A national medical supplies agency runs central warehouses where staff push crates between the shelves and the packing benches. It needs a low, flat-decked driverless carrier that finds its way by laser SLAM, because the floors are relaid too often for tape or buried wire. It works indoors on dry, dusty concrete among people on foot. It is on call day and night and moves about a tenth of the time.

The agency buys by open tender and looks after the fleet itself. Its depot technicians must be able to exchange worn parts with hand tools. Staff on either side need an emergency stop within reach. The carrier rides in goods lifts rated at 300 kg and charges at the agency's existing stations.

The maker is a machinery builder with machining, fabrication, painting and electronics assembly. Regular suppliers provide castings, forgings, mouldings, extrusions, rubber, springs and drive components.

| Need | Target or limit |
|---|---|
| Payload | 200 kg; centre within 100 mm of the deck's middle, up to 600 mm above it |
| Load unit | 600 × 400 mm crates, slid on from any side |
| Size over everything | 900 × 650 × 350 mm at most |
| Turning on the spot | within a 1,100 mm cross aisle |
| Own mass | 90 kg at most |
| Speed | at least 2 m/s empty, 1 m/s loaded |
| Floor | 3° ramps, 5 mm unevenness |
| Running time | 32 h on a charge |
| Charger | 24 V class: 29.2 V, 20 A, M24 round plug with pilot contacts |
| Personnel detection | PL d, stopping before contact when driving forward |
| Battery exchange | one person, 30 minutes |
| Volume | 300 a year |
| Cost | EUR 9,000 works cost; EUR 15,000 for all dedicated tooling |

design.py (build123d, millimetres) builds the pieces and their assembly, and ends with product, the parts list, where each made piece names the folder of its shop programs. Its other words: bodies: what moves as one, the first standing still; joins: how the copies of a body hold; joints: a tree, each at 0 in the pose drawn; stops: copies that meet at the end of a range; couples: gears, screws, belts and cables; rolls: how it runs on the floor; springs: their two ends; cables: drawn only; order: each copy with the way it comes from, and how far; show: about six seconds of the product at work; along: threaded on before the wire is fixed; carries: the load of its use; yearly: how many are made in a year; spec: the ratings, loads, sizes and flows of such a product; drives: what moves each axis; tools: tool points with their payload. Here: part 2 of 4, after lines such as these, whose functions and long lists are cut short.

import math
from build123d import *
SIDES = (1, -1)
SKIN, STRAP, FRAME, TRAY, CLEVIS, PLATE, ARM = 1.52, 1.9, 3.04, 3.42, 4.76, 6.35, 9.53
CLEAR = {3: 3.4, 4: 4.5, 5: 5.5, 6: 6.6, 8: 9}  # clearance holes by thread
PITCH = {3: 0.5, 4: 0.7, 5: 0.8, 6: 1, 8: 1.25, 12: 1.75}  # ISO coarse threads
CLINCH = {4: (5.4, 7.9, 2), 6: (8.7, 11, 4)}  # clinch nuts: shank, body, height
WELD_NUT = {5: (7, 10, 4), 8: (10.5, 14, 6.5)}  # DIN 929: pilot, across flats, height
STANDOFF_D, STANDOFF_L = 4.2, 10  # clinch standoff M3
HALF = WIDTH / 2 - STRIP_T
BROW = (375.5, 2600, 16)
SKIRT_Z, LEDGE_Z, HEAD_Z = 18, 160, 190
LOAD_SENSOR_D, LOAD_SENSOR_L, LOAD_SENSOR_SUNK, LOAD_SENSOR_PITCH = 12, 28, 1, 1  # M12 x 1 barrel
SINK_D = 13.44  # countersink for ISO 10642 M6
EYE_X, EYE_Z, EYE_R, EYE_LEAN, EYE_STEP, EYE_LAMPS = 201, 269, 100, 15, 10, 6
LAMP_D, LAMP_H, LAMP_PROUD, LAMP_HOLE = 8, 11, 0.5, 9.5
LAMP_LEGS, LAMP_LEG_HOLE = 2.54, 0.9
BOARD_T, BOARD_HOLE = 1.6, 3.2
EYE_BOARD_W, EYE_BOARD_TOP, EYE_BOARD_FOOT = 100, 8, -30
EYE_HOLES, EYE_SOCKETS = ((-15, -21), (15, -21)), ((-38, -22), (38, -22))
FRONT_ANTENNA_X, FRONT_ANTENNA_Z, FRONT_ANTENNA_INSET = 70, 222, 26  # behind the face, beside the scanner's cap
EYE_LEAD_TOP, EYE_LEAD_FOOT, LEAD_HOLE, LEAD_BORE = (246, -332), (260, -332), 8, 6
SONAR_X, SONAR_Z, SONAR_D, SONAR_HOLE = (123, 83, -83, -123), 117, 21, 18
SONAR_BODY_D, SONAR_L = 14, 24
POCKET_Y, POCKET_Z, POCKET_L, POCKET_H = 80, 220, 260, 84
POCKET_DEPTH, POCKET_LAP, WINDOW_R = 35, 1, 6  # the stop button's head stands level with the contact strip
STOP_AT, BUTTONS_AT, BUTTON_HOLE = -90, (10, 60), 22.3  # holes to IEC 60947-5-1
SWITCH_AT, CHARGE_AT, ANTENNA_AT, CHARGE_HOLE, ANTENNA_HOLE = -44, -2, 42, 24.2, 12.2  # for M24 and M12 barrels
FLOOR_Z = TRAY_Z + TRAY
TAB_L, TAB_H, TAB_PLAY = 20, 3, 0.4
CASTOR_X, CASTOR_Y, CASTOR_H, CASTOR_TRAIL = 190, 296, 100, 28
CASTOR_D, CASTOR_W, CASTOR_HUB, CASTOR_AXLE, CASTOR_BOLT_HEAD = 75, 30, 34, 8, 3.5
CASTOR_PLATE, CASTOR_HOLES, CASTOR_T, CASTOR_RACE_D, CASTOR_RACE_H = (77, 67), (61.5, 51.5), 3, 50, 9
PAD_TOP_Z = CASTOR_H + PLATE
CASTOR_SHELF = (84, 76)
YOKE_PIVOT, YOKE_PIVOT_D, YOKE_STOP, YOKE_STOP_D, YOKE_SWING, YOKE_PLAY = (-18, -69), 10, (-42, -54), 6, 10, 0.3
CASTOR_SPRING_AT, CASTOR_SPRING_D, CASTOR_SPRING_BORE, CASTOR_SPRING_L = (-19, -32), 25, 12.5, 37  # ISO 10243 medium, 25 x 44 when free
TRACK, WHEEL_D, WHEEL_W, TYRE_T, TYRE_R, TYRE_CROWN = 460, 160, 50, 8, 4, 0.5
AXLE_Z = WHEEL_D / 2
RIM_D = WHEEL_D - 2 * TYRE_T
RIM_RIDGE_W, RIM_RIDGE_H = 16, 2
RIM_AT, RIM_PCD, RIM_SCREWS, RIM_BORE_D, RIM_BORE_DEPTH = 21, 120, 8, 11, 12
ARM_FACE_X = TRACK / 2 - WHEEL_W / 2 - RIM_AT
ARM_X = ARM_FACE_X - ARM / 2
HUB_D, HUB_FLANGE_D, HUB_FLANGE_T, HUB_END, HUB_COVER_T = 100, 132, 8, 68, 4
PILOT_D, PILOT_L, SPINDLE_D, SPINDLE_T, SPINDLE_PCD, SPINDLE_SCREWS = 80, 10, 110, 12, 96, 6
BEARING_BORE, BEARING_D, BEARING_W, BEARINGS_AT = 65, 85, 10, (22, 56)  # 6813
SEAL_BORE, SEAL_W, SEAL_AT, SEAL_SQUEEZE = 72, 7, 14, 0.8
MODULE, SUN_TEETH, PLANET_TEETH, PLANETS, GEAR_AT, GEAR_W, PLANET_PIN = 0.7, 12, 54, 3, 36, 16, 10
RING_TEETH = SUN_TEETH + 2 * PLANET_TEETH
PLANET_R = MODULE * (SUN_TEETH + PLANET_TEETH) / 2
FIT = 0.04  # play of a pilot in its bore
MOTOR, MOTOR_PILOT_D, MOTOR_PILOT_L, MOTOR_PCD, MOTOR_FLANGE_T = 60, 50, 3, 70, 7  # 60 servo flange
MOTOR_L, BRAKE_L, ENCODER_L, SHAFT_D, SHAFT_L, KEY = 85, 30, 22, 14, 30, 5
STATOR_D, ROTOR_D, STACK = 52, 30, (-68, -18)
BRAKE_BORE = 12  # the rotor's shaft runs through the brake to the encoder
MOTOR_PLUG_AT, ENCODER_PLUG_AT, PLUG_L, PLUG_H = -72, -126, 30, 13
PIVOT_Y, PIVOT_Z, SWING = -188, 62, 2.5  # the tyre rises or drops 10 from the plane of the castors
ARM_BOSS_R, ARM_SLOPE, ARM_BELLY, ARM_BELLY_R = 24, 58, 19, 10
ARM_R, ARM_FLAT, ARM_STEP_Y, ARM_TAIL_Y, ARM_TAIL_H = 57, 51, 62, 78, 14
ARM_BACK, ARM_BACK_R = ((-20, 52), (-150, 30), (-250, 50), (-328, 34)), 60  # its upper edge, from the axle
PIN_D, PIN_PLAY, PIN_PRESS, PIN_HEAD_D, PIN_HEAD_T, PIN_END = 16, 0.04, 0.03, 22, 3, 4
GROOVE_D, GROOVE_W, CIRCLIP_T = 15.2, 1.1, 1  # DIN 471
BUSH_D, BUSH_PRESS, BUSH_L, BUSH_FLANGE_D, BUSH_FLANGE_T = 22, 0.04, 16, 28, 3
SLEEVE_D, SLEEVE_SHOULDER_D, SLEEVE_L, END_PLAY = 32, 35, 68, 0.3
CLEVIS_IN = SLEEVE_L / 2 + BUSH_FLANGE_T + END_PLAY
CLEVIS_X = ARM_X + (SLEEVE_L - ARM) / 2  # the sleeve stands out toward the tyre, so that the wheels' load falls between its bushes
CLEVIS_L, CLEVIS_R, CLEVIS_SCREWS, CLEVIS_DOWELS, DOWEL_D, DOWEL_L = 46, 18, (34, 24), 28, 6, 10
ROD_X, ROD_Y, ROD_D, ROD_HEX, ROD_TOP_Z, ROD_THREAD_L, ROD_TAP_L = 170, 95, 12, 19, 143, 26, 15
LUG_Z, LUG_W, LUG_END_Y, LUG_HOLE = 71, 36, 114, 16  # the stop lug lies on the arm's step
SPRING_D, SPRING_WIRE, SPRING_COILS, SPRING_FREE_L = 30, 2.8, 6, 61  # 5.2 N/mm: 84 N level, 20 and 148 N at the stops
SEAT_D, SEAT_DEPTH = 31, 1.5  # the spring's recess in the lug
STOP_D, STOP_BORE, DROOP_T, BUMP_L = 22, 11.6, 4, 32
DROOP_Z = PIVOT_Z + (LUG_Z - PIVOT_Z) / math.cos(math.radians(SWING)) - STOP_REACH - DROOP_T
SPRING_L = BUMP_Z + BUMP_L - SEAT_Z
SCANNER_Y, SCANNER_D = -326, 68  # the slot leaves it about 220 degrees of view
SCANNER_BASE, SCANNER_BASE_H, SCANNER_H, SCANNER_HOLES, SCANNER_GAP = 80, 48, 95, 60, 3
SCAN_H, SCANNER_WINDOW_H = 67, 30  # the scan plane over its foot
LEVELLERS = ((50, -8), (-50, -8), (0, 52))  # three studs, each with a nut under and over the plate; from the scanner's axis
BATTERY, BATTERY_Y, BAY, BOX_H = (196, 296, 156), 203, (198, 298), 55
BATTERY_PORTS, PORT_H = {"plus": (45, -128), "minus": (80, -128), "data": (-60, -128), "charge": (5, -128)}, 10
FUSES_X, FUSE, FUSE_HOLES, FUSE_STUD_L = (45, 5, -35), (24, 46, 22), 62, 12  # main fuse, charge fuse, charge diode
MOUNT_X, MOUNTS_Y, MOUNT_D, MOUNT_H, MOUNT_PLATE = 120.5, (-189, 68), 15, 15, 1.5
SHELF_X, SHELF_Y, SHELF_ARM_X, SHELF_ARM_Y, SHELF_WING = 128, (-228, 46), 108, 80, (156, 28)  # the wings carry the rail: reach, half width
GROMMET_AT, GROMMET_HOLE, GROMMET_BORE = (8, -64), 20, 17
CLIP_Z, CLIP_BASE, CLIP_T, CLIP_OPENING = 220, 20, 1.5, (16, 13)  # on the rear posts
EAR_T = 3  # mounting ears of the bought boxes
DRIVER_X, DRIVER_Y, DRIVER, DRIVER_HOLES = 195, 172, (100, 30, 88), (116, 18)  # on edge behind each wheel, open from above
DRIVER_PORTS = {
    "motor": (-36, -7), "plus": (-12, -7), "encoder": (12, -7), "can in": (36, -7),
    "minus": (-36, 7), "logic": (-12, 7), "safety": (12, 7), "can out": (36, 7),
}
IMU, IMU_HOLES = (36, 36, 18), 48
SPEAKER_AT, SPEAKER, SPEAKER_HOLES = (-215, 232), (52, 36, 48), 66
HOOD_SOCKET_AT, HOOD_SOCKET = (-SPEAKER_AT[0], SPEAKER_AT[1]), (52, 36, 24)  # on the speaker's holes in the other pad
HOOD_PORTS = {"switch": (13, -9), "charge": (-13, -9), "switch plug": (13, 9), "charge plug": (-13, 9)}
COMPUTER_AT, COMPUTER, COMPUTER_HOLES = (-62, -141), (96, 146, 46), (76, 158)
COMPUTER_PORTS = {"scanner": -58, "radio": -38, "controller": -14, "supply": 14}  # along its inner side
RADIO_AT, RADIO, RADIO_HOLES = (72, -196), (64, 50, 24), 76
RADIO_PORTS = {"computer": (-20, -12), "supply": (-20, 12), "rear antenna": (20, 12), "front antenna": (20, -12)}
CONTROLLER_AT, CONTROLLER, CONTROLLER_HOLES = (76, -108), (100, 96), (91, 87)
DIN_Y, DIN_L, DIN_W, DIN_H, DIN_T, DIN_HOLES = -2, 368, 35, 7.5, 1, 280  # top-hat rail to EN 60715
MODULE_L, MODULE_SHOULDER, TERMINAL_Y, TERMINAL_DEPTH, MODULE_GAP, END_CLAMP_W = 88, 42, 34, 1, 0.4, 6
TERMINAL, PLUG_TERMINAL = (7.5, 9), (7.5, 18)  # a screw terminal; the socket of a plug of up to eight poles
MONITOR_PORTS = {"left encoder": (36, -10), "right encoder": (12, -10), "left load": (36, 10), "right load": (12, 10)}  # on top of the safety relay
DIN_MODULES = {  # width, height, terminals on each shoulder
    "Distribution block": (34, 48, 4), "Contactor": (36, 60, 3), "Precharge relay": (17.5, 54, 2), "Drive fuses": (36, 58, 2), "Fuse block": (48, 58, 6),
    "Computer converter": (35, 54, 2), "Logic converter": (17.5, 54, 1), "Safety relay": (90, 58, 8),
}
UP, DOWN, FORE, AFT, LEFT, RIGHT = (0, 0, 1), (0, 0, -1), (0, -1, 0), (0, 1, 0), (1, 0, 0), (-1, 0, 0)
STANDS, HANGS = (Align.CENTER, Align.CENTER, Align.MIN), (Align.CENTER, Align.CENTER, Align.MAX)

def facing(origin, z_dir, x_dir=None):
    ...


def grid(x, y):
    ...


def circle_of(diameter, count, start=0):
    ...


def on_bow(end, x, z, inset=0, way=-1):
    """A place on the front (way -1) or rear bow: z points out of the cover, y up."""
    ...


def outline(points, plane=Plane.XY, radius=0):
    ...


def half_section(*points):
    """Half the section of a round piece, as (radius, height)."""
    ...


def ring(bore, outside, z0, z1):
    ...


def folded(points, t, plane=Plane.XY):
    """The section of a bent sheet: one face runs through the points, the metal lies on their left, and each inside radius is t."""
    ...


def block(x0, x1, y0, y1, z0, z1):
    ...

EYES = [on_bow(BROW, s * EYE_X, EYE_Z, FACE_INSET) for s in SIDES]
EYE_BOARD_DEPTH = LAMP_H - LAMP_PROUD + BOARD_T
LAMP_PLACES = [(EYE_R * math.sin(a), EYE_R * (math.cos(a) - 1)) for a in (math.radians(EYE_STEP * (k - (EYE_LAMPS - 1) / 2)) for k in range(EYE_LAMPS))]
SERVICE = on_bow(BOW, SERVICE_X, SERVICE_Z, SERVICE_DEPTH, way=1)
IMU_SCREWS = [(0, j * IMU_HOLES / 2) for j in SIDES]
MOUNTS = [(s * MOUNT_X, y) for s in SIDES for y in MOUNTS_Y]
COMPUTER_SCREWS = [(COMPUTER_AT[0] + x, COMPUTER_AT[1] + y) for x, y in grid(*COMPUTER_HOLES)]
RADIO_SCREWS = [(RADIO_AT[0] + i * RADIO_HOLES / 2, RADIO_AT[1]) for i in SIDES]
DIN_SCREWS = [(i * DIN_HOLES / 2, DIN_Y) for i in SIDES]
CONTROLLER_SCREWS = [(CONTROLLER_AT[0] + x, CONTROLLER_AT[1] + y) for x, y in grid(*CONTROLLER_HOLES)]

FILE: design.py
def make_electronics_tray():
    reach, w = SHELF_WING
    wing = [(SHELF_X, DIN_Y - w), (reach, DIN_Y - w), (reach, DIN_Y + w), (SHELF_X, DIN_Y + w)]
    half = [(SHELF_X, SHELF_Y[0]), *wing, (SHELF_X, SHELF_ARM_Y), (SHELF_ARM_X, SHELF_ARM_Y), (SHELF_ARM_X, SHELF_Y[1])]
    with BuildPart() as tray:
        with BuildSketch():
            add(outline(half + [(-x, y) for x, y in half[::-1]], radius=5))
            for places, diameter in ((MOUNTS, CLEAR[4]), (COMPUTER_SCREWS + RADIO_SCREWS + DIN_SCREWS, CLINCH[4][0]), (CONTROLLER_SCREWS, STANDOFF_D), ([GROMMET_AT], GROMMET_HOLE)):
                with Locations(*places):
                    Circle(diameter / 2, mode=Mode.SUBTRACT)
        extrude(amount=FRAME)
    return tray.part


def make_scanner_plate():
    with BuildPart() as plate:
        with BuildSketch():
            half = [(42, -40), (60, -18), (60, 2), (40, 40), (12, 62)]
            add(outline(half + [(-x, y) for x, y in half[::-1]], radius=6))
            with Locations(*LEVELLERS):
                Circle(CLEAR[5] / 2, mode=Mode.SUBTRACT)
            with GridLocations(SCANNER_HOLES, SCANNER_HOLES, 2, 2):
                Circle(CLEAR[4] / 2, mode=Mode.SUBTRACT)
        extrude(amount=CLEVIS)
    return plate.part


# Suspension and wheels

ARM_BORES = (((0, 0), PILOT_D), ((PIVOT_Y, PIVOT_Z - AXLE_Z), SLEEVE_D))
LEAD_IN = 0.5


def make_swing_arm():
    """The axle runs along z; the nose stands on the castor shelf, and the step in the tail carries the stop lug."""
    slope, shelf, step = math.radians(ARM_SLOPE), PAD_TOP_Z - AXLE_Z, LUG_Z - AXLE_Z
    keel = (PIVOT_Y, PIVOT_Z - AXLE_Z - ARM_BOSS_R / math.cos(slope))  # it dips between the pivot members
    front, rear = ((PIVOT_Y + way * (z - keel[1]) / math.tan(slope), z) for way, z in ((-1, shelf), (1, -ARM_BELLY)))
    with BuildPart() as arm:
        with BuildSketch() as side:
            add(outline([front, keel, rear, (0, -ARM_BELLY), *ARM_BACK, (ARM_BACK[-1][0], shelf)]))
            for corner, radius in ((keel, ARM_BOSS_R), (front, ARM_BELLY_R), (rear, ARM_BELLY_R), (ARM_BACK[1], ARM_BACK_R), (ARM_BACK[2], ARM_BACK_R)):
                fillet(side.vertices().sort_by_distance(corner)[0], radius)
            Circle(ARM_R)
            fillet(side.vertices().sort_by_distance((-ARM_R, -ARM_BELLY))[0], ARM_BELLY_R)
            with Locations((-CASTOR_Y, shelf)):
                Rectangle(TAB_L, 2 * TAB_H)
            add(outline([(0, -ARM_FLAT), (ARM_R / 2, -ARM_FLAT), (ARM_TAIL_Y, step - ARM_TAIL_H), (ARM_TAIL_Y, step), (ARM_STEP_Y, step), (ARM_STEP_Y, step + ARM_TAIL_H), (0, step + ARM_TAIL_H)]))
            with Locations((0, -ARM_FLAT)):  # flat, for ground clearance
                Rectangle(2 * ARM_R, ARM_R, align=(Align.CENTER, Align.MAX), mode=Mode.SUBTRACT)
        extrude(amount=ARM)
        for centre, diameter in ARM_BORES:
            r = diameter / 2
            bore = half_section((0, 0), (r + LEAD_IN, 0), (r, LEAD_IN), (r, ARM - LEAD_IN), (r + LEAD_IN, ARM), (0, ARM))
            revolve(Pos(centre) * bore, Axis((*centre, 0), UP), mode=Mode.SUBTRACT)
        with PolarLocations(SPINDLE_PCD / 2, SPINDLE_SCREWS):
            Hole(CLEAR[6] / 2)
    return arm.part


def make_pivot_sleeve():
    """Its seat, at the lower end, goes into the arm up to the shoulder."""
    bore, r, shoulder, end, c = BUSH_D / 2, (SLEEVE_D - 2 * FIT) / 2, SLEEVE_SHOULDER_D / 2, SLEEVE_L / 2, LEAD_IN
    with BuildPart() as sleeve:
        revolve(half_section((bore + c, -end), (r - c, -end), (r, c - end), (r, ARM - end), (shoulder, ARM - end), (shoulder, end - c), (shoulder - c, end), (bore + c, end), (bore, end - c), (bore, c - end)), Axis.Z)
    return sleeve.part


def make_castor_shelf():
    """The left one and, turned over, the right one; the arm's tab stands in its slot."""
    with BuildPart() as shelf:
        with BuildSketch():
            RectangleRounded(*CASTOR_SHELF, 6)
            with GridLocations(*CASTOR_HOLES, 2, 2):
                Circle(WELD_NUT[8][0] / 2, mode=Mode.SUBTRACT)
            with Locations((ARM_X - CASTOR_X, 0)):
                Rectangle(ARM + TAB_PLAY, TAB_L + TAB_PLAY, mode=Mode.SUBTRACT)
        extrude(amount=PLATE / 2, both=True)
    return shelf.part


def make_stop_lug():
    with BuildPart() as lug:
        with BuildSketch() as sketch:
            with Locations((0, ARM_STEP_Y - ROD_Y)):
                Rectangle(LUG_W, LUG_END_Y - ARM_STEP_Y, align=(Align.CENTER, Align.MIN))
            fillet(sketch.vertices().group_by(Axis.Y)[-1], 12)
            Circle(LUG_HOLE / 2, mode=Mode.SUBTRACT)
        extrude(amount=PLATE)
        with Locations((0, 0, PLATE)):
            Hole(SEAT_D / 2, SEAT_DEPTH)
    return lug.part


def make_traction_spring():
    with BuildPart() as spring:
        revolve(ring(SPRING_D - 2 * SPRING_WIRE, SPRING_D, 0, SPRING_L), Axis.Z)
    return spring.part


def make_clevis():
    """The sleeve covers its foot, so the screws come from under the tray, into clinch nuts."""
    x, pin_z, foot = CLEVIS_IN + CLEVIS, PIVOT_Z - FLOOR_Z, 24
    with BuildPart() as clevis:
        extrude(folded([(-x, pin_z + CLEVIS_R), (-x, 0), (x, 0), (x, pin_z + CLEVIS_R)], CLEVIS, Plane.XZ), amount=CLEVIS_L / 2, both=True)
        with BuildSketch(Plane.YZ) as side:
            half = [(CLEVIS_L / 2, 0), (CLEVIS_L / 2, foot), (CLEVIS_R * 0.8, pin_z + CLEVIS_R)]
            add(outline(half + [(-y, z) for y, z in half[::-1]]))
            fillet(side.vertices().group_by(Axis.Y)[-1], 12)
            with Locations((0, pin_z)):
                Circle(PIN_D / 2, mode=Mode.SUBTRACT)
        extrude(amount=x, both=True, mode=Mode.INTERSECT)
        with GridLocations(*CLEVIS_SCREWS, 2, 2):
            Hole(CLINCH[6][0] / 2)
        with GridLocations(0, CLEVIS_DOWELS, 1, 2):
            Hole((DOWEL_D - 0.02) / 2)
    return clevis.part


PIN_GRIP, PIN_NECK_L = 2 * (CLEVIS_IN + CLEVIS + END_PLAY), CLEVIS - LEAD_IN
PIN_L = PIN_GRIP + GROOVE_W + PIN_END


def make_pivot_pin():
    """The head's underside lies on z = 0; the neck under it is pressed into the clevis."""
    r, neck, head, c = (PIN_D - PIN_PLAY) / 2, (PIN_D + PIN_PRESS) / 2, PIN_HEAD_D / 2, LEAD_IN
    with BuildPart() as pin:
        revolve(half_section(
            (0, -PIN_HEAD_T), (head - c, -PIN_HEAD_T), (head, c - PIN_HEAD_T), (head, 0), (neck, 0), (neck, PIN_NECK_L), (r, PIN_NECK_L + c),
            (r, PIN_L - 2 * c), (r - 2 * c, PIN_L), (0, PIN_L)), Axis.Z)
        revolve(ring(GROOVE_D, PIN_HEAD_D, PIN_GRIP, PIN_GRIP + GROOVE_W), Axis.Z, mode=Mode.SUBTRACT)
    return pin.part


ROD_FOOT_H, ROD_L = DROOP_Z - FLOOR_Z, ROD_TOP_Z - FLOOR_Z
ROD_DRILL_L = ROD_TAP_L + 3


def make_guide_rod():
    """A hexagon foot, tapped M8 from below, and a shank whose end is threaded M12."""
    core = (8 - PITCH[8]) / 2
    with BuildPart() as rod:
        with BuildSketch():
            RegularPolygon(ROD_HEX / 2, 6, major_radius=False)
        extrude(amount=ROD_FOOT_H)
        revolve(half_section((0, 0), (ROD_D / 2, 0), (ROD_D / 2, ROD_L - 1.2), (ROD_D / 2 - 1.2, ROD_L), (0, ROD_L)), Axis.Z)
        revolve(half_section((0, 0), (4 + LEAD_IN, 0), (4, LEAD_IN), (4, ROD_TAP_L), (core, ROD_TAP_L), (core, ROD_DRILL_L), (0, ROD_DRILL_L + 0.6 * core)), Axis.Z, mode=Mode.SUBTRACT)
    return rod.part


def make_droop_washer():
    with BuildPart() as washer:
        revolve(ring(STOP_BORE, STOP_D, 0, DROOP_T), Axis.Z)
    return washer.part


def make_bump_stop():
    with BuildPart() as stop:
        revolve(ring(STOP_BORE, STOP_D, 0, BUMP_L), Axis.Z)
    return stop.part


RIDGE_AT = (WHEEL_W - RIM_RIDGE_W) / 2
TREAD_SEAT = [  # the ridge keeps the tyre on when the robot turns on the spot
    (RIM_D / 2, 0), (RIM_D / 2, RIDGE_AT - RIM_RIDGE_H), (RIM_D / 2 + RIM_RIDGE_H, RIDGE_AT),
    (RIM_D / 2 + RIM_RIDGE_H, WHEEL_W - RIDGE_AT), (RIM_D / 2, WHEEL_W - RIDGE_AT + RIM_RIDGE_H), (RIM_D / 2, WHEEL_W),
]


def make_rim():
    bore, c = HUB_D / 2, 2 * LEAD_IN
    with BuildPart() as rim:
        revolve(half_section((bore + c, 0), *TREAD_SEAT, (bore + c, WHEEL_W), (bore, WHEEL_W - c), (bore, c)), Axis.Z)
        with Locations((0, 0, WHEEL_W)):
            with PolarLocations(RIM_PCD / 2, RIM_SCREWS):
                CounterBoreHole(CLEAR[6] / 2, RIM_BORE_D / 2, RIM_BORE_DEPTH)
    return rim.part


def make_tyre():
    """The crown is the mould's draft."""
    shoulder = WHEEL_D / 2 - TYRE_CROWN
    with BuildPart() as tyre:
        with BuildSketch(Plane.XZ) as section:
            with BuildLine():
                Polyline((shoulder, 0), (WHEEL_D / 2, WHEEL_W / 2), (shoulder, WHEEL_W), *TREAD_SEAT[::-1], close=True)
            make_face()
            fillet(section.vertices().group_by(Axis.X)[-2], TYRE_R)
        revolve(axis=Axis.Z)
    return tyre.part


def make_pivot_bush():
    with BuildPart() as bush:
        revolve(ring(PIN_D, BUSH_D + BUSH_PRESS, BUSH_FLANGE_T - BUSH_L, 0), Axis.Z)
        revolve(ring(PIN_D, BUSH_FLANGE_D, 0, BUSH_FLANGE_T), Axis.Z)
        rims = bush.edges().filter_by(GeomType.CIRCLE).group_by(Axis.Z)
        chamfer(rims[0] + rims[-1], 0.4)
    return bush.part


def make_circlip():  # DIN 471
    inner, lug, back, hole, wide, gap = GROOVE_D / 2, 3.7, 2.2, 1.7, 3.4, 3.3
    eye_x = (gap + wide) / 2
    with BuildPart() as clip:
        with BuildSketch() as flat:
            with Locations((0, 0.2 * back)):
                Circle(inner + 0.8 * back)
            with Locations(*[(s * eye_x, -0.6 * inner) for s in SIDES]):
                Rectangle(wide, inner + lug, align=(Align.CENTER, Align.MAX))
            Circle(inner + lug, mode=Mode.INTERSECT)
            Circle(inner, mode=Mode.SUBTRACT)
            Rectangle(gap, inner + 2 * lug, align=(Align.CENTER, Align.MAX), mode=Mode.SUBTRACT)
            fillet(flat.vertices(), 0.15 * back)
            with Locations(*[(s * eye_x, -math.sqrt((inner + lug - hole) ** 2 - eye_x**2)) for s in SIDES]):
                Circle(hole / 2, mode=Mode.SUBTRACT)
        extrude(amount=CIRCLIP_T)
    return clip.part


# Planetary hub gearbox, bought: the carrier stands still and the ring turns; gears are drawn at their pitch circles

MOTOR_BOLTS = circle_of(MOTOR_PCD, 4, 45)
MOTOR_TAP_L = 12


def make_gearbox_spindle():
    pilot, seat, gears_end = (PILOT_D - FIT) / 2, BEARING_BORE / 2, GEAR_AT + GEAR_W
    with BuildPart() as spindle:
        revolve(half_section(
            (MOTOR_PILOT_D / 2, -PILOT_L), (pilot - LEAD_IN, -PILOT_L), (pilot, LEAD_IN - PILOT_L), (pilot, 0), (SPINDLE_D / 2, 0), (SPINDLE_D / 2, SPINDLE_T),
            (SEAL_BORE / 2, SPINDLE_T), (SEAL_BORE / 2, BEARINGS_AT[0]), (seat, BEARINGS_AT[0]), (seat, GEAR_AT - 0.2), (6, GEAR_AT - 0.2), (6, 28), (17, 28),
            (17, MOTOR_PILOT_L + 1 - PILOT_L), (MOTOR_PILOT_D / 2, MOTOR_PILOT_L + 1 - PILOT_L)), Axis.Z)
        revolve(ring(12, BEARING_BORE, gears_end + 0.2, BEARINGS_AT[1] + BEARING_W), Axis.Z)  # outer cheek of the carrier
        with Locations(*[(x, y, GEAR_AT - 1) for x, y in circle_of(2 * PLANET_R, PLANETS, 90)]):
            Cylinder(PLANET_PIN / 2, GEAR_W + 2, align=STANDS)
        with Locations((0, -ARM_FLAT, 0)):
            Box(SPINDLE_D, ARM_R, 2 * SPINDLE_T, align=(Align.CENTER, Align.MAX, Align.CENTER), mode=Mode.SUBTRACT)
        with PolarLocations(SPINDLE_PCD / 2, SPINDLE_SCREWS):
            Cylinder(6 / 2, SPINDLE_T, align=STANDS, mode=Mode.SUBTRACT)
        with Locations(*[(x, y, -PILOT_L) for x, y in MOTOR_BOLTS]):
            Cylinder(5 / 2, MOTOR_TAP_L, align=STANDS, mode=Mode.SUBTRACT)
    return spindle.part


def make_gearbox_hub():
    r, seat, gear, start = (HUB_D - FIT) / 2, BEARING_D / 2, MODULE * RING_TEETH / 2, RIM_AT - HUB_FLANGE_T
    with BuildPart() as hub:
        revolve(half_section(
            (seat, start), (HUB_FLANGE_D / 2, start), (HUB_FLANGE_D / 2, RIM_AT), (r, RIM_AT), (r, HUB_END), (seat, HUB_END), (seat, BEARINGS_AT[1]),
            (gear, BEARINGS_AT[1]), (gear, BEARINGS_AT[0] + BEARING_W), (seat, BEARINGS_AT[0] + BEARING_W)), Axis.Z)
        with PolarLocations(RIM_PCD / 2, RIM_SCREWS):
            Hole(6 / 2)
    return hub.part


def make_gearbox_cover():
    r, top = (HUB_D - FIT) / 2, HUB_END + HUB_COVER_T
    with BuildPart() as cover:
        revolve(half_section((0, HUB_END), (r, HUB_END), (r, top - 1), (r - 1, top), (0, top)), Axis.Z)
        with Locations((0, 0, top)):
            with PolarLocations(22, 8):  # sunk heads of its own screws
                Hole(3, 1)
    return cover.part


def make_gearbox_sun():
    bore = (SHAFT_D - 0.02) / 2
    with BuildPart() as sun:
        revolve(half_section((0, 22), (bore, 22), (bore, -4 + LEAD_IN), (bore + LEAD_IN, -4), (15, -4), (15, 26), (MODULE * SUN_TEETH / 2, 26), (MODULE * SUN_TEETH / 2, HUB_END - 0.5), (0, HUB_END - 0.5)), Axis.Z)
        add(block(-KEY / 2, KEY / 2, 0, SHAFT_D / 2 + 2.3, -4, 22), mode=Mode.SUBTRACT)  # keyway to DIN 6885
    return sun.part


def make_gearbox_planet():
    with BuildPart() as planet:
        revolve(ring(PLANET_PIN + 0.06, MODULE * PLANET_TEETH - 0.2, 0, GEAR_W), Axis.Z)
    return planet.part


def make_hub_bearing_inner():
    mid = (BEARING_BORE + BEARING_D) / 4
    with BuildPart() as race:
        revolve(half_section((BEARING_BORE / 2, 0), (mid - 1, 0), (mid - 1, 3), (mid + 1, 3), (mid + 1, BEARING_W - 3), (mid - 1, BEARING_W - 3), (mid - 1, BEARING_W), (BEARING_BORE / 2, BEARING_W)), Axis.Z)
    return race.part


def make_hub_bearing_outer():
    mid, play = (BEARING_BORE + BEARING_D) / 4, 0.05
    with BuildPart() as race:
        revolve(ring(2 * (mid - 1 + play), BEARING_D, 0, BEARING_W), Axis.Z)
        revolve(ring(BEARING_BORE, 2 * (mid + 1 + play), 3 - play, BEARING_W - 3 + play), Axis.Z, mode=Mode.SUBTRACT)
    return race.part


def make_hub_seal():
    lip, r = SEAL_BORE / 2, BEARING_D / 2
    with BuildPart() as seal:
        revolve(half_section((r, 0), (r, SEAL_W), (r - 1.5, SEAL_W), (r - 1.5, 1.5), (lip + 2.5, 1.5), (lip + 1.5, SEAL_W - 1), (lip - SEAL_SQUEEZE, SEAL_W - 2), (lip + 1, 0)), Axis.Z)
    return seal.part


# Servo motor with brake and encoder, bought: the flange lies on z = 0

FRONT_BEARING, REAR_BEARING = (15, 32, 9, -11), (10, 26, 8, -MOTOR_L + 1)  # 6002 and 6000: bore, outside, width, place


def motor_section(z):
    """The square body, with a flute at each corner for screw and key."""
    with BuildSketch(Plane.XY.offset(z)) as sketch:
        Rectangle(MOTOR, MOTOR)
        with Locations(*[(x * 1.15, y * 1.15) for x, y in MOTOR_BOLTS]):
            RectangleRounded(17.5, 17.5, 5, mode=Mode.SUBTRACT)
    return sketch.sketch


def plug_block(z):
    return block(-PLUG_L / 2, PLUG_L / 2, MOTOR / 2, MOTOR / 2 + PLUG_H, z - 8, z + 8)


def make_motor_housing():
    with BuildPart() as housing:
        with BuildSketch():
            Rectangle(MOTOR, MOTOR)
            Circle(PILOT_D / 2 - 0.5, mode=Mode.INTERSECT)
            with Locations(*MOTOR_BOLTS):
                Circle(CLEAR[5] / 2, mode=Mode.SUBTRACT)
        extrude(amount=-MOTOR_FLANGE_T)
        extrude(motor_section(-MOTOR_L), amount=MOTOR_L - MOTOR_FLANGE_T, dir=UP)
        Cylinder((MOTOR_PILOT_D - FIT) / 2, MOTOR_PILOT_L, align=STANDS)
        add(plug_block(MOTOR_PLUG_AT))
        revolve(ring(0, STATOR_D, STACK[0] - 7, STACK[1] + 6), Axis.Z, mode=Mode.SUBTRACT)
        revolve(ring(0, FRONT_BEARING[1], STACK[1], FRONT_BEARING[3] + FRONT_BEARING[2]), Axis.Z, mode=Mode.SUBTRACT)
        revolve(ring(0, REAR_BEARING[1], REAR_BEARING[3], STACK[0]), Axis.Z, mode=Mode.SUBTRACT)
        Hole(8)
    return housing.part


def make_motor_stator():
    with BuildPart() as stator:
        revolve(ring(ROTOR_D + 1, STATOR_D, *STACK), Axis.Z)
        revolve(ring(ROTOR_D + 4, STATOR_D - 4, STACK[0] - 5, STACK[1] + 5), Axis.Z)  # end windings
    return stator.part


BRAKE_DISC_Z, CODE_DISC_Z = -MOTOR_L - 6, -MOTOR_L - BRAKE_L - 10


def make_motor_rotor():
    front, rear = (FRONT_BEARING[0] - FIT) / 2, (REAR_BEARING[0] - FIT) / 2
    shoulder = REAR_BEARING[3] + REAR_BEARING[2] + 0.1
    with BuildPart() as rotor:
        revolve(half_section(
            (0, SHAFT_L), (SHAFT_D / 2 - LEAD_IN, SHAFT_L), (SHAFT_D / 2, SHAFT_L - LEAD_IN), (SHAFT_D / 2, MOTOR_PILOT_L), (front, MOTOR_PILOT_L), (front, FRONT_BEARING[3] - 0.1),
            (9, FRONT_BEARING[3] - 0.1), (9, STACK[1]), (ROTOR_D / 2, STACK[1]), (ROTOR_D / 2, STACK[0]), (7, STACK[0]), (7, shoulder), (rear, shoulder), (rear, CODE_DISC_Z), (0, CODE_DISC_Z)), Axis.Z)
        revolve(ring(0, 44, BRAKE_DISC_Z, BRAKE_DISC_Z + 3), Axis.Z)
        revolve(ring(0, 32, CODE_DISC_Z - 1, CODE_DISC_Z), Axis.Z)
        add(block(-KEY / 2, KEY / 2, 0, SHAFT_D / 2 + 2, SHAFT_L - 22, SHAFT_L - 2))  # key to DIN 6885
    return rotor.part


def motor_bearing(bore, outside, width, z):
    with BuildPart() as bearing:
        revolve(ring(bore, outside, z, z + width), Axis.Z)
        chamfer(bearing.edges().filter_by(GeomType.CIRCLE), 0.3)
    return bearing.part

def make_motor_front_bearing():
    return motor_bearing(*FRONT_BEARING)


def make_motor_rear_bearing():
    return motor_bearing(*REAR_BEARING)


def make_motor_brake():
    with BuildPart() as brake:
        extrude(motor_section(-MOTOR_L), amount=BRAKE_L, dir=DOWN)
        revolve(ring(0, 46, BRAKE_DISC_Z - 0.3, -MOTOR_L), Axis.Z, mode=Mode.SUBTRACT)
        Hole(BRAKE_BORE / 2, MOTOR_L + BRAKE_L)
    return brake.part


def make_motor_encoder():
    with BuildPart() as encoder:
        extrude(motor_section(-MOTOR_L - BRAKE_L), amount=ENCODER_L, dir=DOWN)
        chamfer(encoder.faces().sort_by(Axis.Z)[0].edges(), 1)
        add(plug_block(ENCODER_PLUG_AT))
        revolve(ring(0, 46, CODE_DISC_Z - 3, -MOTOR_L - BRAKE_L), Axis.Z, mode=Mode.SUBTRACT)
    return encoder.part


# Swivel castor, bought: the plate's top lies on z = 0, and the wheel trails toward +y

CASTOR_CROWN, CASTOR_CHEEK = -CASTOR_T - CASTOR_RACE_H, CASTOR_HUB / 2 + CASTOR_T
CASTOR_WHEEL = facing((0, CASTOR_TRAIL, CASTOR_D / 2 - CASTOR_H), LEFT)


def make_castor_plate():
    floor = CASTOR_CROWN - CASTOR_T - 0.2
    with BuildPart() as plate:
        with BuildSketch():
            RectangleRounded(*CASTOR_PLATE, 6)
            with GridLocations(*CASTOR_HOLES, 2, 2):
                Circle(8.4 / 2, mode=Mode.SUBTRACT)
        extrude(amount=-CASTOR_T)
        revolve(half_section((0, -CASTOR_T), (18, -CASTOR_T), (23, -CASTOR_T - 4), (5, -CASTOR_T - 4), (5, floor), (7.5, floor), (5, floor - 2.4), (0, floor - 2.4)), Axis.Z)  # upper race and king pin
    return plate.part


def castor_fork(w, side):
    """A pressed channel, w to each side and with that outline, under the lower race."""
    with BuildPart() as fork:
        extrude(folded([(w, -CASTOR_H), (w, CASTOR_CROWN), (-w, CASTOR_CROWN), (-w, -CASTOR_H)], CASTOR_T, Plane.XZ), amount=CASTOR_D, both=True)
        extrude(outline(side, Plane.YZ, 6), amount=CASTOR_D, both=True, mode=Mode.INTERSECT)
        revolve(half_section((0, CASTOR_CROWN), (CASTOR_RACE_D / 2, CASTOR_CROWN), (23, -CASTOR_T - 4.1), (0, -CASTOR_T - 4.1)), Axis.Z)
        Hole(5.1)
    return fork.part


def castor_axle():
    with BuildPart() as axle:
        with Locations(CASTOR_WHEEL):
            Cylinder(CASTOR_AXLE / 2, 2 * CASTOR_CHEEK)
        for s in SIDES:  # bolt head and nut
            with BuildSketch(Plane(CASTOR_WHEEL).offset(s * CASTOR_CHEEK)):
                RegularPolygon(6.5, 6, major_radius=False)
            extrude(amount=s * CASTOR_BOLT_HEAD)
    return axle.part


def make_castor_fork():
    y, z, r = CASTOR_TRAIL, CASTOR_D / 2 - CASTOR_H, CASTOR_RACE_D / 2
    with BuildPart() as fork:
        add(castor_fork(CASTOR_CHEEK, [(-r, 0), (-r, CASTOR_CROWN - 10), (y - 7, z - 11), (y + 12, z - 11), (r, CASTOR_CROWN - 10), (r, 0)]))
        add(castor_axle())
    return fork.part


def make_castor_wheel():
    with BuildPart() as wheel:
        Cylinder(CASTOR_D / 2, CASTOR_W)
        fillet(wheel.edges().filter_by(GeomType.CIRCLE), 4)
        with Locations(*[(0, 0, s * CASTOR_W / 2) for s in SIDES]):
            Cylinder(CASTOR_D / 3, 14, mode=Mode.SUBTRACT)
        Cylinder(9, CASTOR_HUB - 0.4)
        Hole(CASTOR_AXLE / 2 + 0.05)
    return wheel.part


# Spring-loaded swivel castor, bought: plate and wheel are those of the plain one

CASTOR_SPRING = facing((0, *CASTOR_SPRING_AT), FORE)
SPRUNG_FORK_W, SPIGOT_L = CASTOR_CHEEK + YOKE_PLAY + CASTOR_T, 5


def make_sprung_castor_plate():
    return make_castor_plate()


def make_sprung_castor_wheel():
    return make_castor_wheel()


def make_sprung_castor_fork():
    """Its front wall seats the spring; the ends of the slot in each leg stop the yoke."""
    w, r, (y, z) = SPRUNG_FORK_W, CASTOR_RACE_D / 2, YOKE_PIVOT
    seat = CASTOR_SPRING_AT[0] - CASTOR_SPRING_L
    front, arm = seat - CASTOR_T, Vector(YOKE_STOP) - Vector(YOKE_PIVOT)
    rest = math.degrees(math.atan2(arm.Y, arm.X))
    short = math.degrees(YOKE_PLAY / 2 / arm.length)  # the stop pin runs clear of the slot's flanks and bears on its ends
    with BuildPart() as fork:
        add(castor_fork(w, [(front, 0), (front, z + 9), (y - 6, z - 10), (y + 11, z - 10), (r, CASTOR_CROWN - 10), (r, 0)]))
        add(block(1 - w, w - 1, front, seat, CASTOR_SPRING_AT[1] - CASTOR_SPRING_D / 2 - 2, CASTOR_CROWN - CASTOR_T))
        with Locations(CASTOR_SPRING * Pos(0, 0, CASTOR_SPRING_L)):
            Cylinder(CASTOR_SPRING_BORE / 2 - 0.5, SPIGOT_L, align=HANGS)
        with Locations(facing((0, y, z), LEFT)):
            Cylinder(YOKE_PIVOT_D / 2, 2 * w)
        with BuildSketch(Plane.YZ):
            with BuildLine(mode=Mode.PRIVATE):
                path = CenterArc(YOKE_PIVOT, arm.length, rest + short, YOKE_SWING - 2 * short)
            SlotArc(path, YOKE_STOP_D + YOKE_PLAY)
        extrude(amount=w, both=True, mode=Mode.SUBTRACT)
    return fork.part


def make_sprung_castor_yoke():
    """A bell crank: two links carry the axle and the stop pin, and the plate between them presses the spring."""
    seat, top, foot = CASTOR_SPRING_AT[0], *(CASTOR_SPRING_AT[1] + j * CASTOR_SPRING_D / 2 for j in SIDES)
    (y, z), axle_z, nose = YOKE_PIVOT, CASTOR_D / 2 - CASTOR_H, YOKE_STOP[0] - 8
    side = [(CASTOR_TRAIL + 11, axle_z - 10), (CASTOR_TRAIL + 11, axle_z + 10), (y + 12, foot - 2), (y + 6, top), (seat - 2, top), (seat - 6, foot - 2), (nose, foot - 2), (nose, z + 11), (y - 4, z - 10)]
    with BuildPart() as yoke:
        for s in SIDES:
            extrude(outline(side, Plane.YZ.offset(s * CASTOR_CHEEK), 2), amount=CASTOR_T, dir=(-s, 0, 0))
        add(block(-CASTOR_CHEEK, CASTOR_CHEEK, seat, seat + CASTOR_T, foot, top))
        add(castor_axle())
        with Locations(CASTOR_SPRING):
            Cylinder(CASTOR_SPRING_BORE / 2 - 0.5, SPIGOT_L, align=STANDS)
        with Locations(facing((0, *YOKE_STOP), LEFT)):
            Cylinder(YOKE_STOP_D / 2, 2 * SPRUNG_FORK_W)
        with Locations(facing((0, y, z), LEFT)):
            Hole(YOKE_PIVOT_D / 2 + 0.05)
    return yoke.part


def make_castor_spring():
    with BuildPart() as spring:
        revolve(ring(CASTOR_SPRING_BORE, CASTOR_SPRING_D, 0, CASTOR_SPRING_L), Axis.Z)
    return spring.part


# Boards


def make_eye_board():
    with BuildPart() as board:
        with BuildSketch():
            with Locations((0, EYE_BOARD_FOOT)):
                RectangleRounded(EYE_BOARD_W, EYE_BOARD_TOP - EYE_BOARD_FOOT, 3, align=(Align.CENTER, Align.MIN))
            with Locations(*EYE_HOLES):
                Circle(BOARD_HOLE / 2, mode=Mode.SUBTRACT)
            with Locations(*[(x + s * LAMP_LEGS / 2, y) for x, y in LAMP_PLACES for s in SIDES]):
                Circle(LAMP_LEG_HOLE / 2, mode=Mode.SUBTRACT)
        extrude(amount=BOARD_T)
    return board.part


def make_controller_board():
    with BuildPart() as board:
        with BuildSketch():
            RectangleRounded(*CONTROLLER, 3)
            with GridLocations(*CONTROLLER_HOLES, 2, 2):
                Circle(BOARD_HOLE / 2, mode=Mode.SUBTRACT)
        extrude(amount=BOARD_T)
    return board.part


# Bought electrics


def make_eye_led():
    with BuildPart() as lamp:
        Cylinder(LAMP_D / 2, LAMP_H, align=STANDS)
        fillet(lamp.edges().group_by(Axis.Z)[-1], LAMP_D / 2 - 1.5)
        Cylinder(LAMP_D / 2 + 0.5, 2, align=STANDS)
        with GridLocations(LAMP_LEGS, 0, 2, 1):
            Cylinder(0.35, BOARD_T + 1.5, align=HANGS)
    return lamp.part


def make_sonar():
    with BuildPart() as sonar:
        revolve(half_section((0, 0.5), (SONAR_BODY_D / 2, 0.5), (SONAR_BODY_D / 2, -SONAR_L + 6), (4, -SONAR_L + 6), (4, -SONAR_L), (0, -SONAR_L)), Axis.Z)
    return sonar.part


def make_sonar_sleeve():
    bore, grip = SONAR_BODY_D / 2, SONAR_HOLE / 2 + 0.3
    with BuildPart() as sleeve:
        revolve(half_section((bore, 1.5), (SONAR_D / 2 - 1, 1.5), (SONAR_D / 2, 0), (grip, 0), (grip, -8), (grip - 1, -10), (bore, -10)), Axis.Z)
    return sleeve.part


SCANNER_TAP_L, SCANNER_PORTS, SCANNER_PORT_Z, SCANNER_PORT_L = 8, {"data": 16, "supply": -16}, 16, 8


def make_laser_scanner():
    with BuildPart() as scanner:
        with BuildSketch():
            RectangleRounded(SCANNER_BASE, SCANNER_BASE, 6)
        extrude(amount=SCANNER_BASE_H)
        r, sill, brow = SCANNER_D / 2, SCAN_H - SCANNER_WINDOW_H / 2, SCAN_H + SCANNER_WINDOW_H / 2
        revolve(half_section((0, 0), (r, 0), (r, sill), (r - 4, sill), (r - 1, brow), (r, brow), (r, SCANNER_H - 2), (r - 2, SCANNER_H), (0, SCANNER_H)), Axis.Z)
        with Locations(*[facing((x, SCANNER_BASE / 2, SCANNER_PORT_Z), AFT) for x in SCANNER_PORTS.values()]):  # M12 sockets
            Cylinder(6, SCANNER_PORT_L, align=STANDS)
        with GridLocations(SCANNER_HOLES, SCANNER_HOLES, 2, 2):
            Cylinder(4 / 2, SCANNER_TAP_L, align=STANDS, mode=Mode.SUBTRACT)
    return scanner.part


def make_load_sensor():
    """Its window lies on z = 0."""
    with BuildPart() as sensor:
        Cylinder(LOAD_SENSOR_D / 2, LOAD_SENSOR_L, align=HANGS)
        chamfer(sensor.edges().filter_by(GeomType.CIRCLE), 0.6)
        Hole(LOAD_SENSOR_D / 3, 0.3)
    return sensor.part


def eared_box(size, holes, ports=(), thread=4):
    """A bought box on a foot plate with screw holes, and a keyed socket on top at each port."""
    with BuildPart() as box:
        with BuildSketch():
            RectangleRounded(max(size[0], 2 * max(x for x, _ in holes) + 12), max(size[1], 2 * max(y for _, y in holes) + 12), 3)
            with Locations(*holes):
                Circle(CLEAR[thread] / 2, mode=Mode.SUBTRACT)
        extrude(amount=EAR_T)
        with BuildSketch():
            RectangleRounded(*size[:2], 3)
        extrude(amount=size[2])
        chamfer(box.faces().sort_by(Axis.Z)[-1].edges(), 1)
        for x, y in ports:
            with Locations((x, y, size[2])):
                Box(14, 11, PORT_H, align=STANDS)
            with Locations((x + 3, y + 5.5, size[2])):
                Box(3, 2, PORT_H, align=STANDS)
    return box.part


def make_servo_driver():
    return eared_box(DRIVER, grid(*DRIVER_HOLES), DRIVER_PORTS.values(), thread=3)


def make_inertial_sensor():
    return eared_box(IMU, IMU_SCREWS, [(0, 0)], thread=3)


def make_radio():
    return eared_box(RADIO, [(s * RADIO_HOLES / 2, 0) for s in SIDES], RADIO_PORTS.values())


FUSE_PORTS = ((0, -14), (0, 14))


def make_main_fuse():
    return eared_box(FUSE, [(0, s * FUSE_HOLES / 2) for s in SIDES], FUSE_PORTS)


def make_charge_fuse():
    return make_main_fuse()


def make_charge_diode():
    return make_main_fuse()


def make_hood_socket():
    return eared_box(HOOD_SOCKET, [(s * SPEAKER_HOLES / 2, 0) for s in SIDES], HOOD_PORTS.values())


def make_speaker():
    with BuildPart() as speaker:
        add(eared_box(SPEAKER, [(s * SPEAKER_HOLES / 2, 0) for s in SIDES], [(0, 0)]))
        with Locations(facing((0, SPEAKER[1] / 2, SPEAKER[2] / 2 + 1), FORE)):
            Cone(19, 7, 8, align=STANDS, mode=Mode.SUBTRACT)
    return speaker.part


COMPUTER_PORT_Z, COMPUTER_PORT_L = 20, 4


def make_computer():
    with BuildPart() as computer:
        add(eared_box(COMPUTER, grid(*COMPUTER_HOLES)))
        with Locations((0, 0, COMPUTER[2])):  # cooling fins
            with GridLocations(8, 0, 11, 1):
                Box(5, 2 * COMPUTER[1], 10, align=HANGS, mode=Mode.SUBTRACT)
        with Locations(*[(COMPUTER[0] / 2, y, COMPUTER_PORT_Z) for y in COMPUTER_PORTS.values()]):
            Box(2 * COMPUTER_PORT_L, 15, 13)
    return computer.part


def make_battery():
    with BuildPart() as battery:
        Box(*BATTERY, align=STANDS)
        fillet(battery.edges(), 4)
        with Locations(*[(x, y, BATTERY[2]) for x, y in BATTERY_PORTS.values()]):
            Box(22, 18, PORT_H, align=STANDS)
        with Locations((0, -85 - 15, BATTERY[2]), (0, 115, BATTERY[2])):  # grips
            Box(90, 18, 16, align=HANGS, mode=Mode.SUBTRACT)
    return battery.part


def make_din_rail():
    lip, web, top = DIN_W / 2, DIN_W / 2 - 5, DIN_H - DIN_T
    half = [(lip, top), (web + DIN_T, top), (web + DIN_T, 0)]
    with BuildPart() as rail:
        extrude(folded([(-y, z) for y, z in half] + half[::-1], DIN_T, Plane.YZ), amount=DIN_L / 2, both=True)
        with GridLocations(DIN_HOLES, 0, 2, 1):
            Hole(CLEAR[4] / 2)
    return rail.part


def terminals_of(width, count):
    return [width * ((k + 0.5) / count - 0.5) for k in range(count)]


def din_module(width, height, count, length=MODULE_L, shoulder=MODULE_SHOULDER, terminal=TERMINAL):
    """A housing to DIN 43880 that clips over the rail's lips, with terminals in both shoulders."""
    half = [(DIN_W / 2, 0), (DIN_W / 2, -DIN_T), (DIN_W / 2 - 0.7, -DIN_T), (DIN_W / 2, -4), (length / 2, -4), (length / 2, shoulder), (length / 4, shoulder), (length / 4, height)]
    with BuildPart() as module:
        extrude(outline(half + [(-y, z) for y, z in half[::-1]], Plane.YZ), amount=width / 2, both=True)
        if count:
            with Locations(*[(x, s * TERMINAL_Y, shoulder) for x in terminals_of(width, count) for s in SIDES]):
                Box(*terminal, TERMINAL_DEPTH, align=HANGS, mode=Mode.SUBTRACT)
    return module.part


def make_distribution_block():
    return din_module(*DIN_MODULES["Distribution block"])


def make_contactor():
    return din_module(*DIN_MODULES["Contactor"])


def make_precharge_relay():
    return din_module(*DIN_MODULES["Precharge relay"])


def make_drive_fuses():
    return din_module(*DIN_MODULES["Drive fuses"])


def make_fuse_block():
    return din_module(*DIN_MODULES["Fuse block"])


def make_computer_converter():
    return din_module(*DIN_MODULES["Computer converter"])


def make_logic_converter():
    return din_module(*DIN_MODULES["Logic converter"])


def make_safety_relay():
    width, height, count = DIN_MODULES["Safety relay"]
    with BuildPart() as relay:
        add(din_module(width, height, count, terminal=PLUG_TERMINAL))
        with Locations(*[(x, y, height) for x, y in MONITOR_PORTS.values()]):
            Box(*PLUG_TERMINAL, TERMINAL_DEPTH, align=HANGS, mode=Mode.SUBTRACT)
    return relay.part


def make_end_clamp():
    return din_module(END_CLAMP_W, 28, 0, 46, 20)


# Panel fittings, bought: the panel's front lies on z = 0

BARREL_D, STOP_RISE, STOP_TRAVEL, STOP_NECK_L, STOP_DEEP, STOP_COLLAR_D, STOP_COLLAR_H = 22, 39, 5, 13, 47, 29.5, 11
BUTTON_D, BUTTON_RISE, BUTTON_TRAVEL, BUTTON_NECK_L, BUTTON_DEEP, BUTTON_TAB_L = 17, 2.2, 3, 16, 30, 7
SWITCH_NECK_L, SWITCH_DEEP, ANTENNA_DEEP = 10, 38, 14
CHARGE_BARREL_D, CHARGE_NOSE_D, CHARGE_THREAD_L, CHARGE_RISE, CHARGE_DEEP = 24, 22, 5, 14, 20
NUT_AT = 2  # where the buttons' nuts stand as sold


def panel_nut(thread, flats, z, height):
    with BuildPart() as nut:
        with BuildSketch(Plane.XY.offset(z)):
            RegularPolygon(flats / 2, 6, major_radius=False)
            Circle(thread / 2, mode=Mode.SUBTRACT)
        extrude(amount=height)
    return nut.part


def make_stop_button_body():
    with BuildPart() as body:
        Cylinder(STOP_COLLAR_D / 2, STOP_COLLAR_H, align=STANDS)
        fillet(body.edges().group_by(Axis.Z)[-1], 1.2)
        Cylinder(BARREL_D / 2, STOP_NECK_L, align=HANGS)
        with Locations((0, 0, STOP_COLLAR_H)):
            Hole(9.15, STOP_TRAVEL + 1)
    return body.part


def make_stop_button_head():
    with BuildPart() as head:
        with Locations((0, 0, STOP_RISE)):
            Cylinder(20, 19, align=HANGS)
        fillet(head.edges().group_by(Axis.Z)[-1], 9.5)
        fillet(head.edges().group_by(Axis.Z)[0], 1.5)
        revolve(ring(0, 18, STOP_COLLAR_H - 0.8, STOP_RISE - 3), Axis.Z)
    return head.part


def make_stop_button_nut():
    with BuildPart() as nut:
        with BuildSketch(Plane.XY.offset(-NUT_AT)):
            Circle(29 / 2)
            with PolarLocations(29 / 2, 12):
                Circle(1.45, mode=Mode.SUBTRACT)
            Circle(BARREL_D / 2, mode=Mode.SUBTRACT)
        extrude(amount=-6)
    return nut.part


def make_stop_button_contacts():
    with BuildPart() as contacts:
        with BuildSketch(Plane.XY.offset(-STOP_NECK_L)):
            RectangleRounded(STOP_COLLAR_D, STOP_COLLAR_D, 2)
        extrude(amount=-6)
        with Locations((0, 0, -STOP_DEEP)):
            with GridLocations(10, 0, 2, 1):
                Box(9.7, 38, STOP_DEEP - STOP_NECK_L - 6, align=STANDS)
            with GridLocations(10, 28, 2, 2):  # terminals
                Cylinder(3.25, 1, align=STANDS, mode=Mode.SUBTRACT)
    return contacts.part


def make_push_button_body():
    bore, floor, r = BUTTON_D / 2 + 0.1, BUTTON_RISE - 2.6 - BUTTON_TRAVEL, BARREL_D / 2
    with BuildPart() as body:
        revolve(half_section(
            (0, floor), (bore, floor), (bore, BUTTON_RISE), (11.7, BUTTON_RISE), (12.5, BUTTON_RISE - 0.8), (12.5, 0), (r, 0), (r, -BUTTON_NECK_L),
            (r - 1, -BUTTON_NECK_L), (r - 1, -BUTTON_DEEP), (0, -BUTTON_DEEP)), Axis.Z)
        with Locations((0, 0, -BUTTON_DEEP)):
            with GridLocations(5.5, 0, 3, 1):
                Box(0.5, 2.8, BUTTON_TAB_L, align=HANGS)
    return body.part


def make_push_button_cap():
    with BuildPart() as cap:
        revolve(ring(0, BUTTON_D, BUTTON_RISE - 2.5, BUTTON_RISE + 0.3), Axis.Z)
        fillet(cap.edges().group_by(Axis.Z)[-1].filter_by(GeomType.CIRCLE), 0.25)
    return cap.part


def make_push_button_nut():
    return panel_nut(BARREL_D + 0.08, 25, -NUT_AT - 3, 3)


SWITCH_STUDS, SWITCH_SQUARE, SWITCH_SQUARE_L = (-11, 11), 6, 10


def switch_shaft_section(play):
    """The shaft with the collar that keeps it in the body."""
    return half_section((0, -12 - play), (9 + play, -12 - play), (9 + play, play - 6), (5 + play, play - 6), (5 + play, SWITCH_NECK_L), (0, SWITCH_NECK_L))


def make_main_switch_body():
    with BuildPart() as body:
        with BuildSketch(Plane.XY.offset(-SKIN)):
            RectangleRounded(46, 46, 8)
        extrude(amount=SKIN + 8 - SWITCH_DEEP)
        with Locations(*[(x, 0, -SWITCH_DEEP) for x in SWITCH_STUDS]):
            Cylinder(6, 9, align=STANDS)
        revolve(ring(0, BARREL_D, -SKIN, SWITCH_NECK_L), Axis.Z)
        revolve(switch_shaft_section(0.05), Axis.Z, mode=Mode.SUBTRACT)
    return body.part


def make_main_switch_shaft():
    with BuildPart() as shaft:
        revolve(switch_shaft_section(0), Axis.Z)
        with Locations((0, 0, SWITCH_NECK_L)):
            Box(SWITCH_SQUARE, SWITCH_SQUARE, SWITCH_SQUARE_L, align=STANDS)
    return shaft.part


def make_main_switch_knob():
    with BuildPart() as knob:
        with BuildSketch(Plane.XY.offset(SWITCH_NECK_L + 0.2)):
            Circle(10)
            SlotOverall(42, 9)
        extrude(amount=14)
        fillet(knob.faces().sort_by(Axis.Z)[-1].edges(), 2)
        with Locations((0, 0, SWITCH_NECK_L)):
            Box(SWITCH_SQUARE - 0.05, SWITCH_SQUARE - 0.05, SWITCH_SQUARE_L, align=STANDS, mode=Mode.SUBTRACT)
    return knob.part


def make_main_switch_nut():
    return panel_nut(BARREL_D, 27, 0, 4)


def make_charge_socket():
    """Two power and two pilot sleeves lie sunk in its insulating face."""
    r, nose = CHARGE_BARREL_D / 2, CHARGE_NOSE_D / 2
    with BuildPart() as socket:
        revolve(half_section(
            (0, CHARGE_RISE), (nose - 1, CHARGE_RISE), (nose, CHARGE_RISE - 1), (nose, CHARGE_THREAD_L), (r, CHARGE_THREAD_L),
            (r, -SKIN), (r + 3, -SKIN), (r + 3, -4), (r, -4), (r, -CHARGE_DEEP), (0, -CHARGE_DEEP)), Axis.Z)
        for start, diameter in ((0, 4), (90, 1.5)):
            with Locations(*[(x, y, CHARGE_RISE) for x, y in circle_of(11, 2, start)]):
                Hole(diameter / 2, CHARGE_RISE)
    return socket.part


def make_charge_socket_nut():
    return panel_nut(CHARGE_BARREL_D, 27, 0, 3)


def make_charge_socket_cap():
    grip, r, mouth, top = CHARGE_NOSE_D / 2 - 0.2, CHARGE_NOSE_D / 2 + 2.5, CHARGE_THREAD_L + 1, CHARGE_RISE + 2.5
    with BuildPart() as cap:
        revolve(half_section((0, CHARGE_RISE), (grip, CHARGE_RISE), (grip, mouth), (r, mouth), (r, top - 1), (r - 1, top), (0, top)), Axis.Z)
    return cap.part


def make_antenna():
    with BuildPart() as antenna:
        Cylinder(23, 16, align=STANDS)
        fillet(antenna.edges().group_by(Axis.Z)[-1], 8)
        Cylinder(6, ANTENNA_DEEP, align=HANGS)
    return antenna.part


def make_antenna_nut():
    return panel_nut(12, 17, -SKIN - 4, 4)


# Rubber mounts, grommets and fasteners

MOUNT_STUD_L = 10
NYLON_WASHER = (4.3, 9, 0.8)


def make_mount_foot():
    with BuildPart() as foot:
        Cylinder(MOUNT_D / 2 - 0.3, MOUNT_PLATE, align=STANDS)
        Cylinder(4 / 2, MOUNT_STUD_L, align=HANGS)
        chamfer(foot.edges().sort_by(Axis.Z)[0], 0.5)
    return foot.part


def make_mount_rubber():
    with BuildPart() as rubber:
        revolve(ring(0, MOUNT_D, MOUNT_PLATE, MOUNT_H - MOUNT_PLATE), Axis.Z)
    return rubber.part


def make_mount_top():
    with BuildPart() as top:
        mirror(make_mount_foot(), Plane.XY.offset(MOUNT_H / 2))
    return top.part


def make_cable_clip():
    """The cables run along y, and are pushed in through the slit."""
    wide, high = CLIP_OPENING
    with BuildPart() as clip:
        with BuildSketch(Plane.XZ):
            with Locations((0, CLIP_T + high / 2)):
                RectangleRounded(wide + 2 * CLIP_T, high + 2 * CLIP_T, 2 + CLIP_T)
                RectangleRounded(wide, high, 2, mode=Mode.SUBTRACT)
                Rectangle(1, high, align=(Align.CENTER, Align.MIN), mode=Mode.SUBTRACT)
        extrude(amount=4, both=True)
        with BuildSketch():
            RectangleRounded(CLIP_BASE, CLIP_BASE, 2)
        extrude(amount=CLIP_T)
    return clip.part


def snap_grommet(hole, bore, panel):
    """The flange lies on z = 0; four barbed fingers catch under the panel."""
    r, flange, foot = hole / 2 - 0.1, hole / 2 + 1.5, -panel - 0.1
    with BuildPart() as grommet:
        revolve(half_section((bore / 2, 1.2), (flange, 1.2), (flange, 0), (r, 0), (r, foot), (r + 0.5, foot), (r - 0.4, foot - 3), (bore / 2, foot - 3)), Axis.Z)
        with Locations((0, 0, -0.5)):
            with PolarLocations(r, 4):
                Box(4, 1, 10, align=HANGS, mode=Mode.SUBTRACT)
    return grommet.part


def make_grommet():
    return snap_grommet(GROMMET_HOLE, GROMMET_BORE, FRAME)


def make_lead_grommet():
    return snap_grommet(LEAD_HOLE, LEAD_BORE, SKIN)


def screw(d, length, head, top, key):
    """head: its half section above the shank, as (radius, height)."""
    tip = min(0.12 * d, 0.6)
    with BuildPart() as part:
        revolve(half_section((0, -length), (d / 2 - tip, -length), (d / 2, tip - length), *head, (0, top)), Axis.Z)
        with BuildSketch(Plane.XY.offset(top)):
            RegularPolygon(key / 2, 6, major_radius=False)
        extrude(amount=-0.4 * d, mode=Mode.SUBTRACT)
    return part.part


def cap_screw(d, length):  # ISO 4762
    r, key = {3: (2.75, 2.5), 4: (3.5, 3), 5: (4.25, 4), 6: (5, 5), 8: (6.5, 6)}[d]
    return screw(d, length, [(d / 2, 0), (r, 0), (r, 0.9 * d), (r - 0.1 * d, d)], d, key)


def button_screw(d, length):  # ISO 7380
    r, h, key = {5: (4.75, 2.75, 3), 6: (5.25, 3.3, 4), 8: (7, 4.4, 5)}[d]
    return screw(d, length, [(d / 2, 0), (r, 0), (r, 0.15 * h), (0.9 * r, 0.4 * h), (0.7 * r, 0.75 * h), (0.45 * r, h)], h, key)


def make_deck_screw():  # ISO 10642 M6
    return screw(6, 16, [(3, 3 - SINK_D / 2), (SINK_D / 2, 0)], 0, 4)


def make_levelling_screw():  # ISO 4017 M5
    with BuildPart() as bolt:
        with BuildSketch():
            RegularPolygon(4, 6, major_radius=False)
        extrude(amount=3.5)
        Cylinder(5 / 2, 35, align=HANGS)
        chamfer(bolt.edges().sort_by(Axis.Z)[0], 0.6)
    return bolt.part


def clinch_nut(thread):
    shank, body, height = CLINCH[thread]
    with BuildPart() as nut:
        revolve(half_section((thread / 2, -0.9), (shank / 2, -0.9), (shank / 2, 0), (body / 2, 0), (body / 2, height), (thread / 2, height)), Axis.Z)
    return nut.part


def weld_nut(thread):  # DIN 929
    pilot, flats, height = WELD_NUT[thread]
    with BuildPart() as nut:
        add(panel_nut(thread, flats, 0, height))
        revolve(ring(thread, pilot - 0.1, -0.8, 0), Axis.Z)
    return nut.part


def make_standoff():
    with BuildPart() as standoff:
        revolve(ring(3, STANDOFF_D, 0, STANDOFF_L), Axis.Z)
    return standoff.part


def make_fuse_stud():
    with BuildPart() as stud:
        Cylinder(4 / 2, FUSE_STUD_L, align=STANDS)
        chamfer(stud.edges().sort_by(Axis.Z)[-1], 0.5)
    return stud.part


def washer(bore, outside, thick):
    with BuildPart() as part:
        revolve(ring(bore, outside, 0, thick), Axis.Z)
    return part.part


def make_dowel():  # ISO 2338
    with BuildPart() as dowel:
        Cylinder(DOWEL_D / 2, DOWEL_L, align=STANDS)
        chamfer(dowel.edges().filter_by(GeomType.CIRCLE), 0.6)
    return dowel.part


def lock_nut(thread):  # ISO 10511
    flats, hexagon, height = {4: (7, 3.2, 5), 12: (18, 10.8, 14.4)}[thread]
    with BuildPart() as nut:
        add(panel_nut(thread, flats, 0, hexagon))
        revolve(half_section((thread / 2, hexagon), (0.47 * flats, hexagon), (0.4 * flats, height), (thread / 2, height)), Axis.Z)
    return nut.part


# Where the copies stand

DRIVES = [facing((s * ARM_FACE_X, 0, AXLE_Z), (s, 0, 0), (0, s, 0)) for s in SIDES]
MOTORS = [drive * Pos(0, 0, -PILOT_L) for drive in DRIVES]
RIMS = [drive * Pos(0, 0, RIM_AT) for drive in DRIVES]
HUB_BEARINGS = [drive * Pos(0, 0, z) for drive in DRIVES for z in BEARINGS_AT]
PLANET_PLACES = [drive * Pos(x, y, GEAR_AT) for drive in DRIVES for x, y in circle_of(2 * PLANET_R, PLANETS, 90)]
PINS = [facing((s * (CLEVIS_X - CLEVIS_IN - CLEVIS), PIVOT_Y, PIVOT_Z), (s, 0, 0), (0, s, 0)) for s in SIDES]
RODS = [Pos(s * ROD_X, ROD_Y, 0) for s in SIDES]
POCKETS = [facing((s * (HALF - POCKET_DEPTH), POCKET_Y, POCKET_Z), (s, 0, 0), AFT) for s in SIDES]
STOPS = [pocket * Pos(STOP_AT, 0, 0) for pocket in POCKETS]
BUTTONS = [pocket * Pos(x, 0, 0) for pocket in POCKETS for x in BUTTONS_AT]
SWITCH, CHARGE = (SERVICE * Pos(x, 0, 0) for x in (SWITCH_AT, CHARGE_AT))
ANTENNAS = [SERVICE * Pos(ANTENNA_AT, 0, 0), on_bow(BROW, FRONT_ANTENNA_X, FRONT_ANTENNA_Z, FRONT_ANTENNA_INSET)]
ANTENNA_BRACKET = ANTENNAS[1] * Pos(0, HEAD_Z + SKIN - FRONT_ANTENNA_Z, 0) * Rot(-90, 0, 0)
DRIVERS = [facing((s * DRIVER_X, DRIVER_Y, FLOOR_Z), UP, (s, 0, 0)) for s in SIDES]
EYE_BRACKETS = [eye * Pos(0, HEAD_Z + SKIN - EYE_Z, SKIN - STANDOFF_L - EYE_BOARD_DEPTH) * Rot(-90, 0, 0) for eye in EYES]
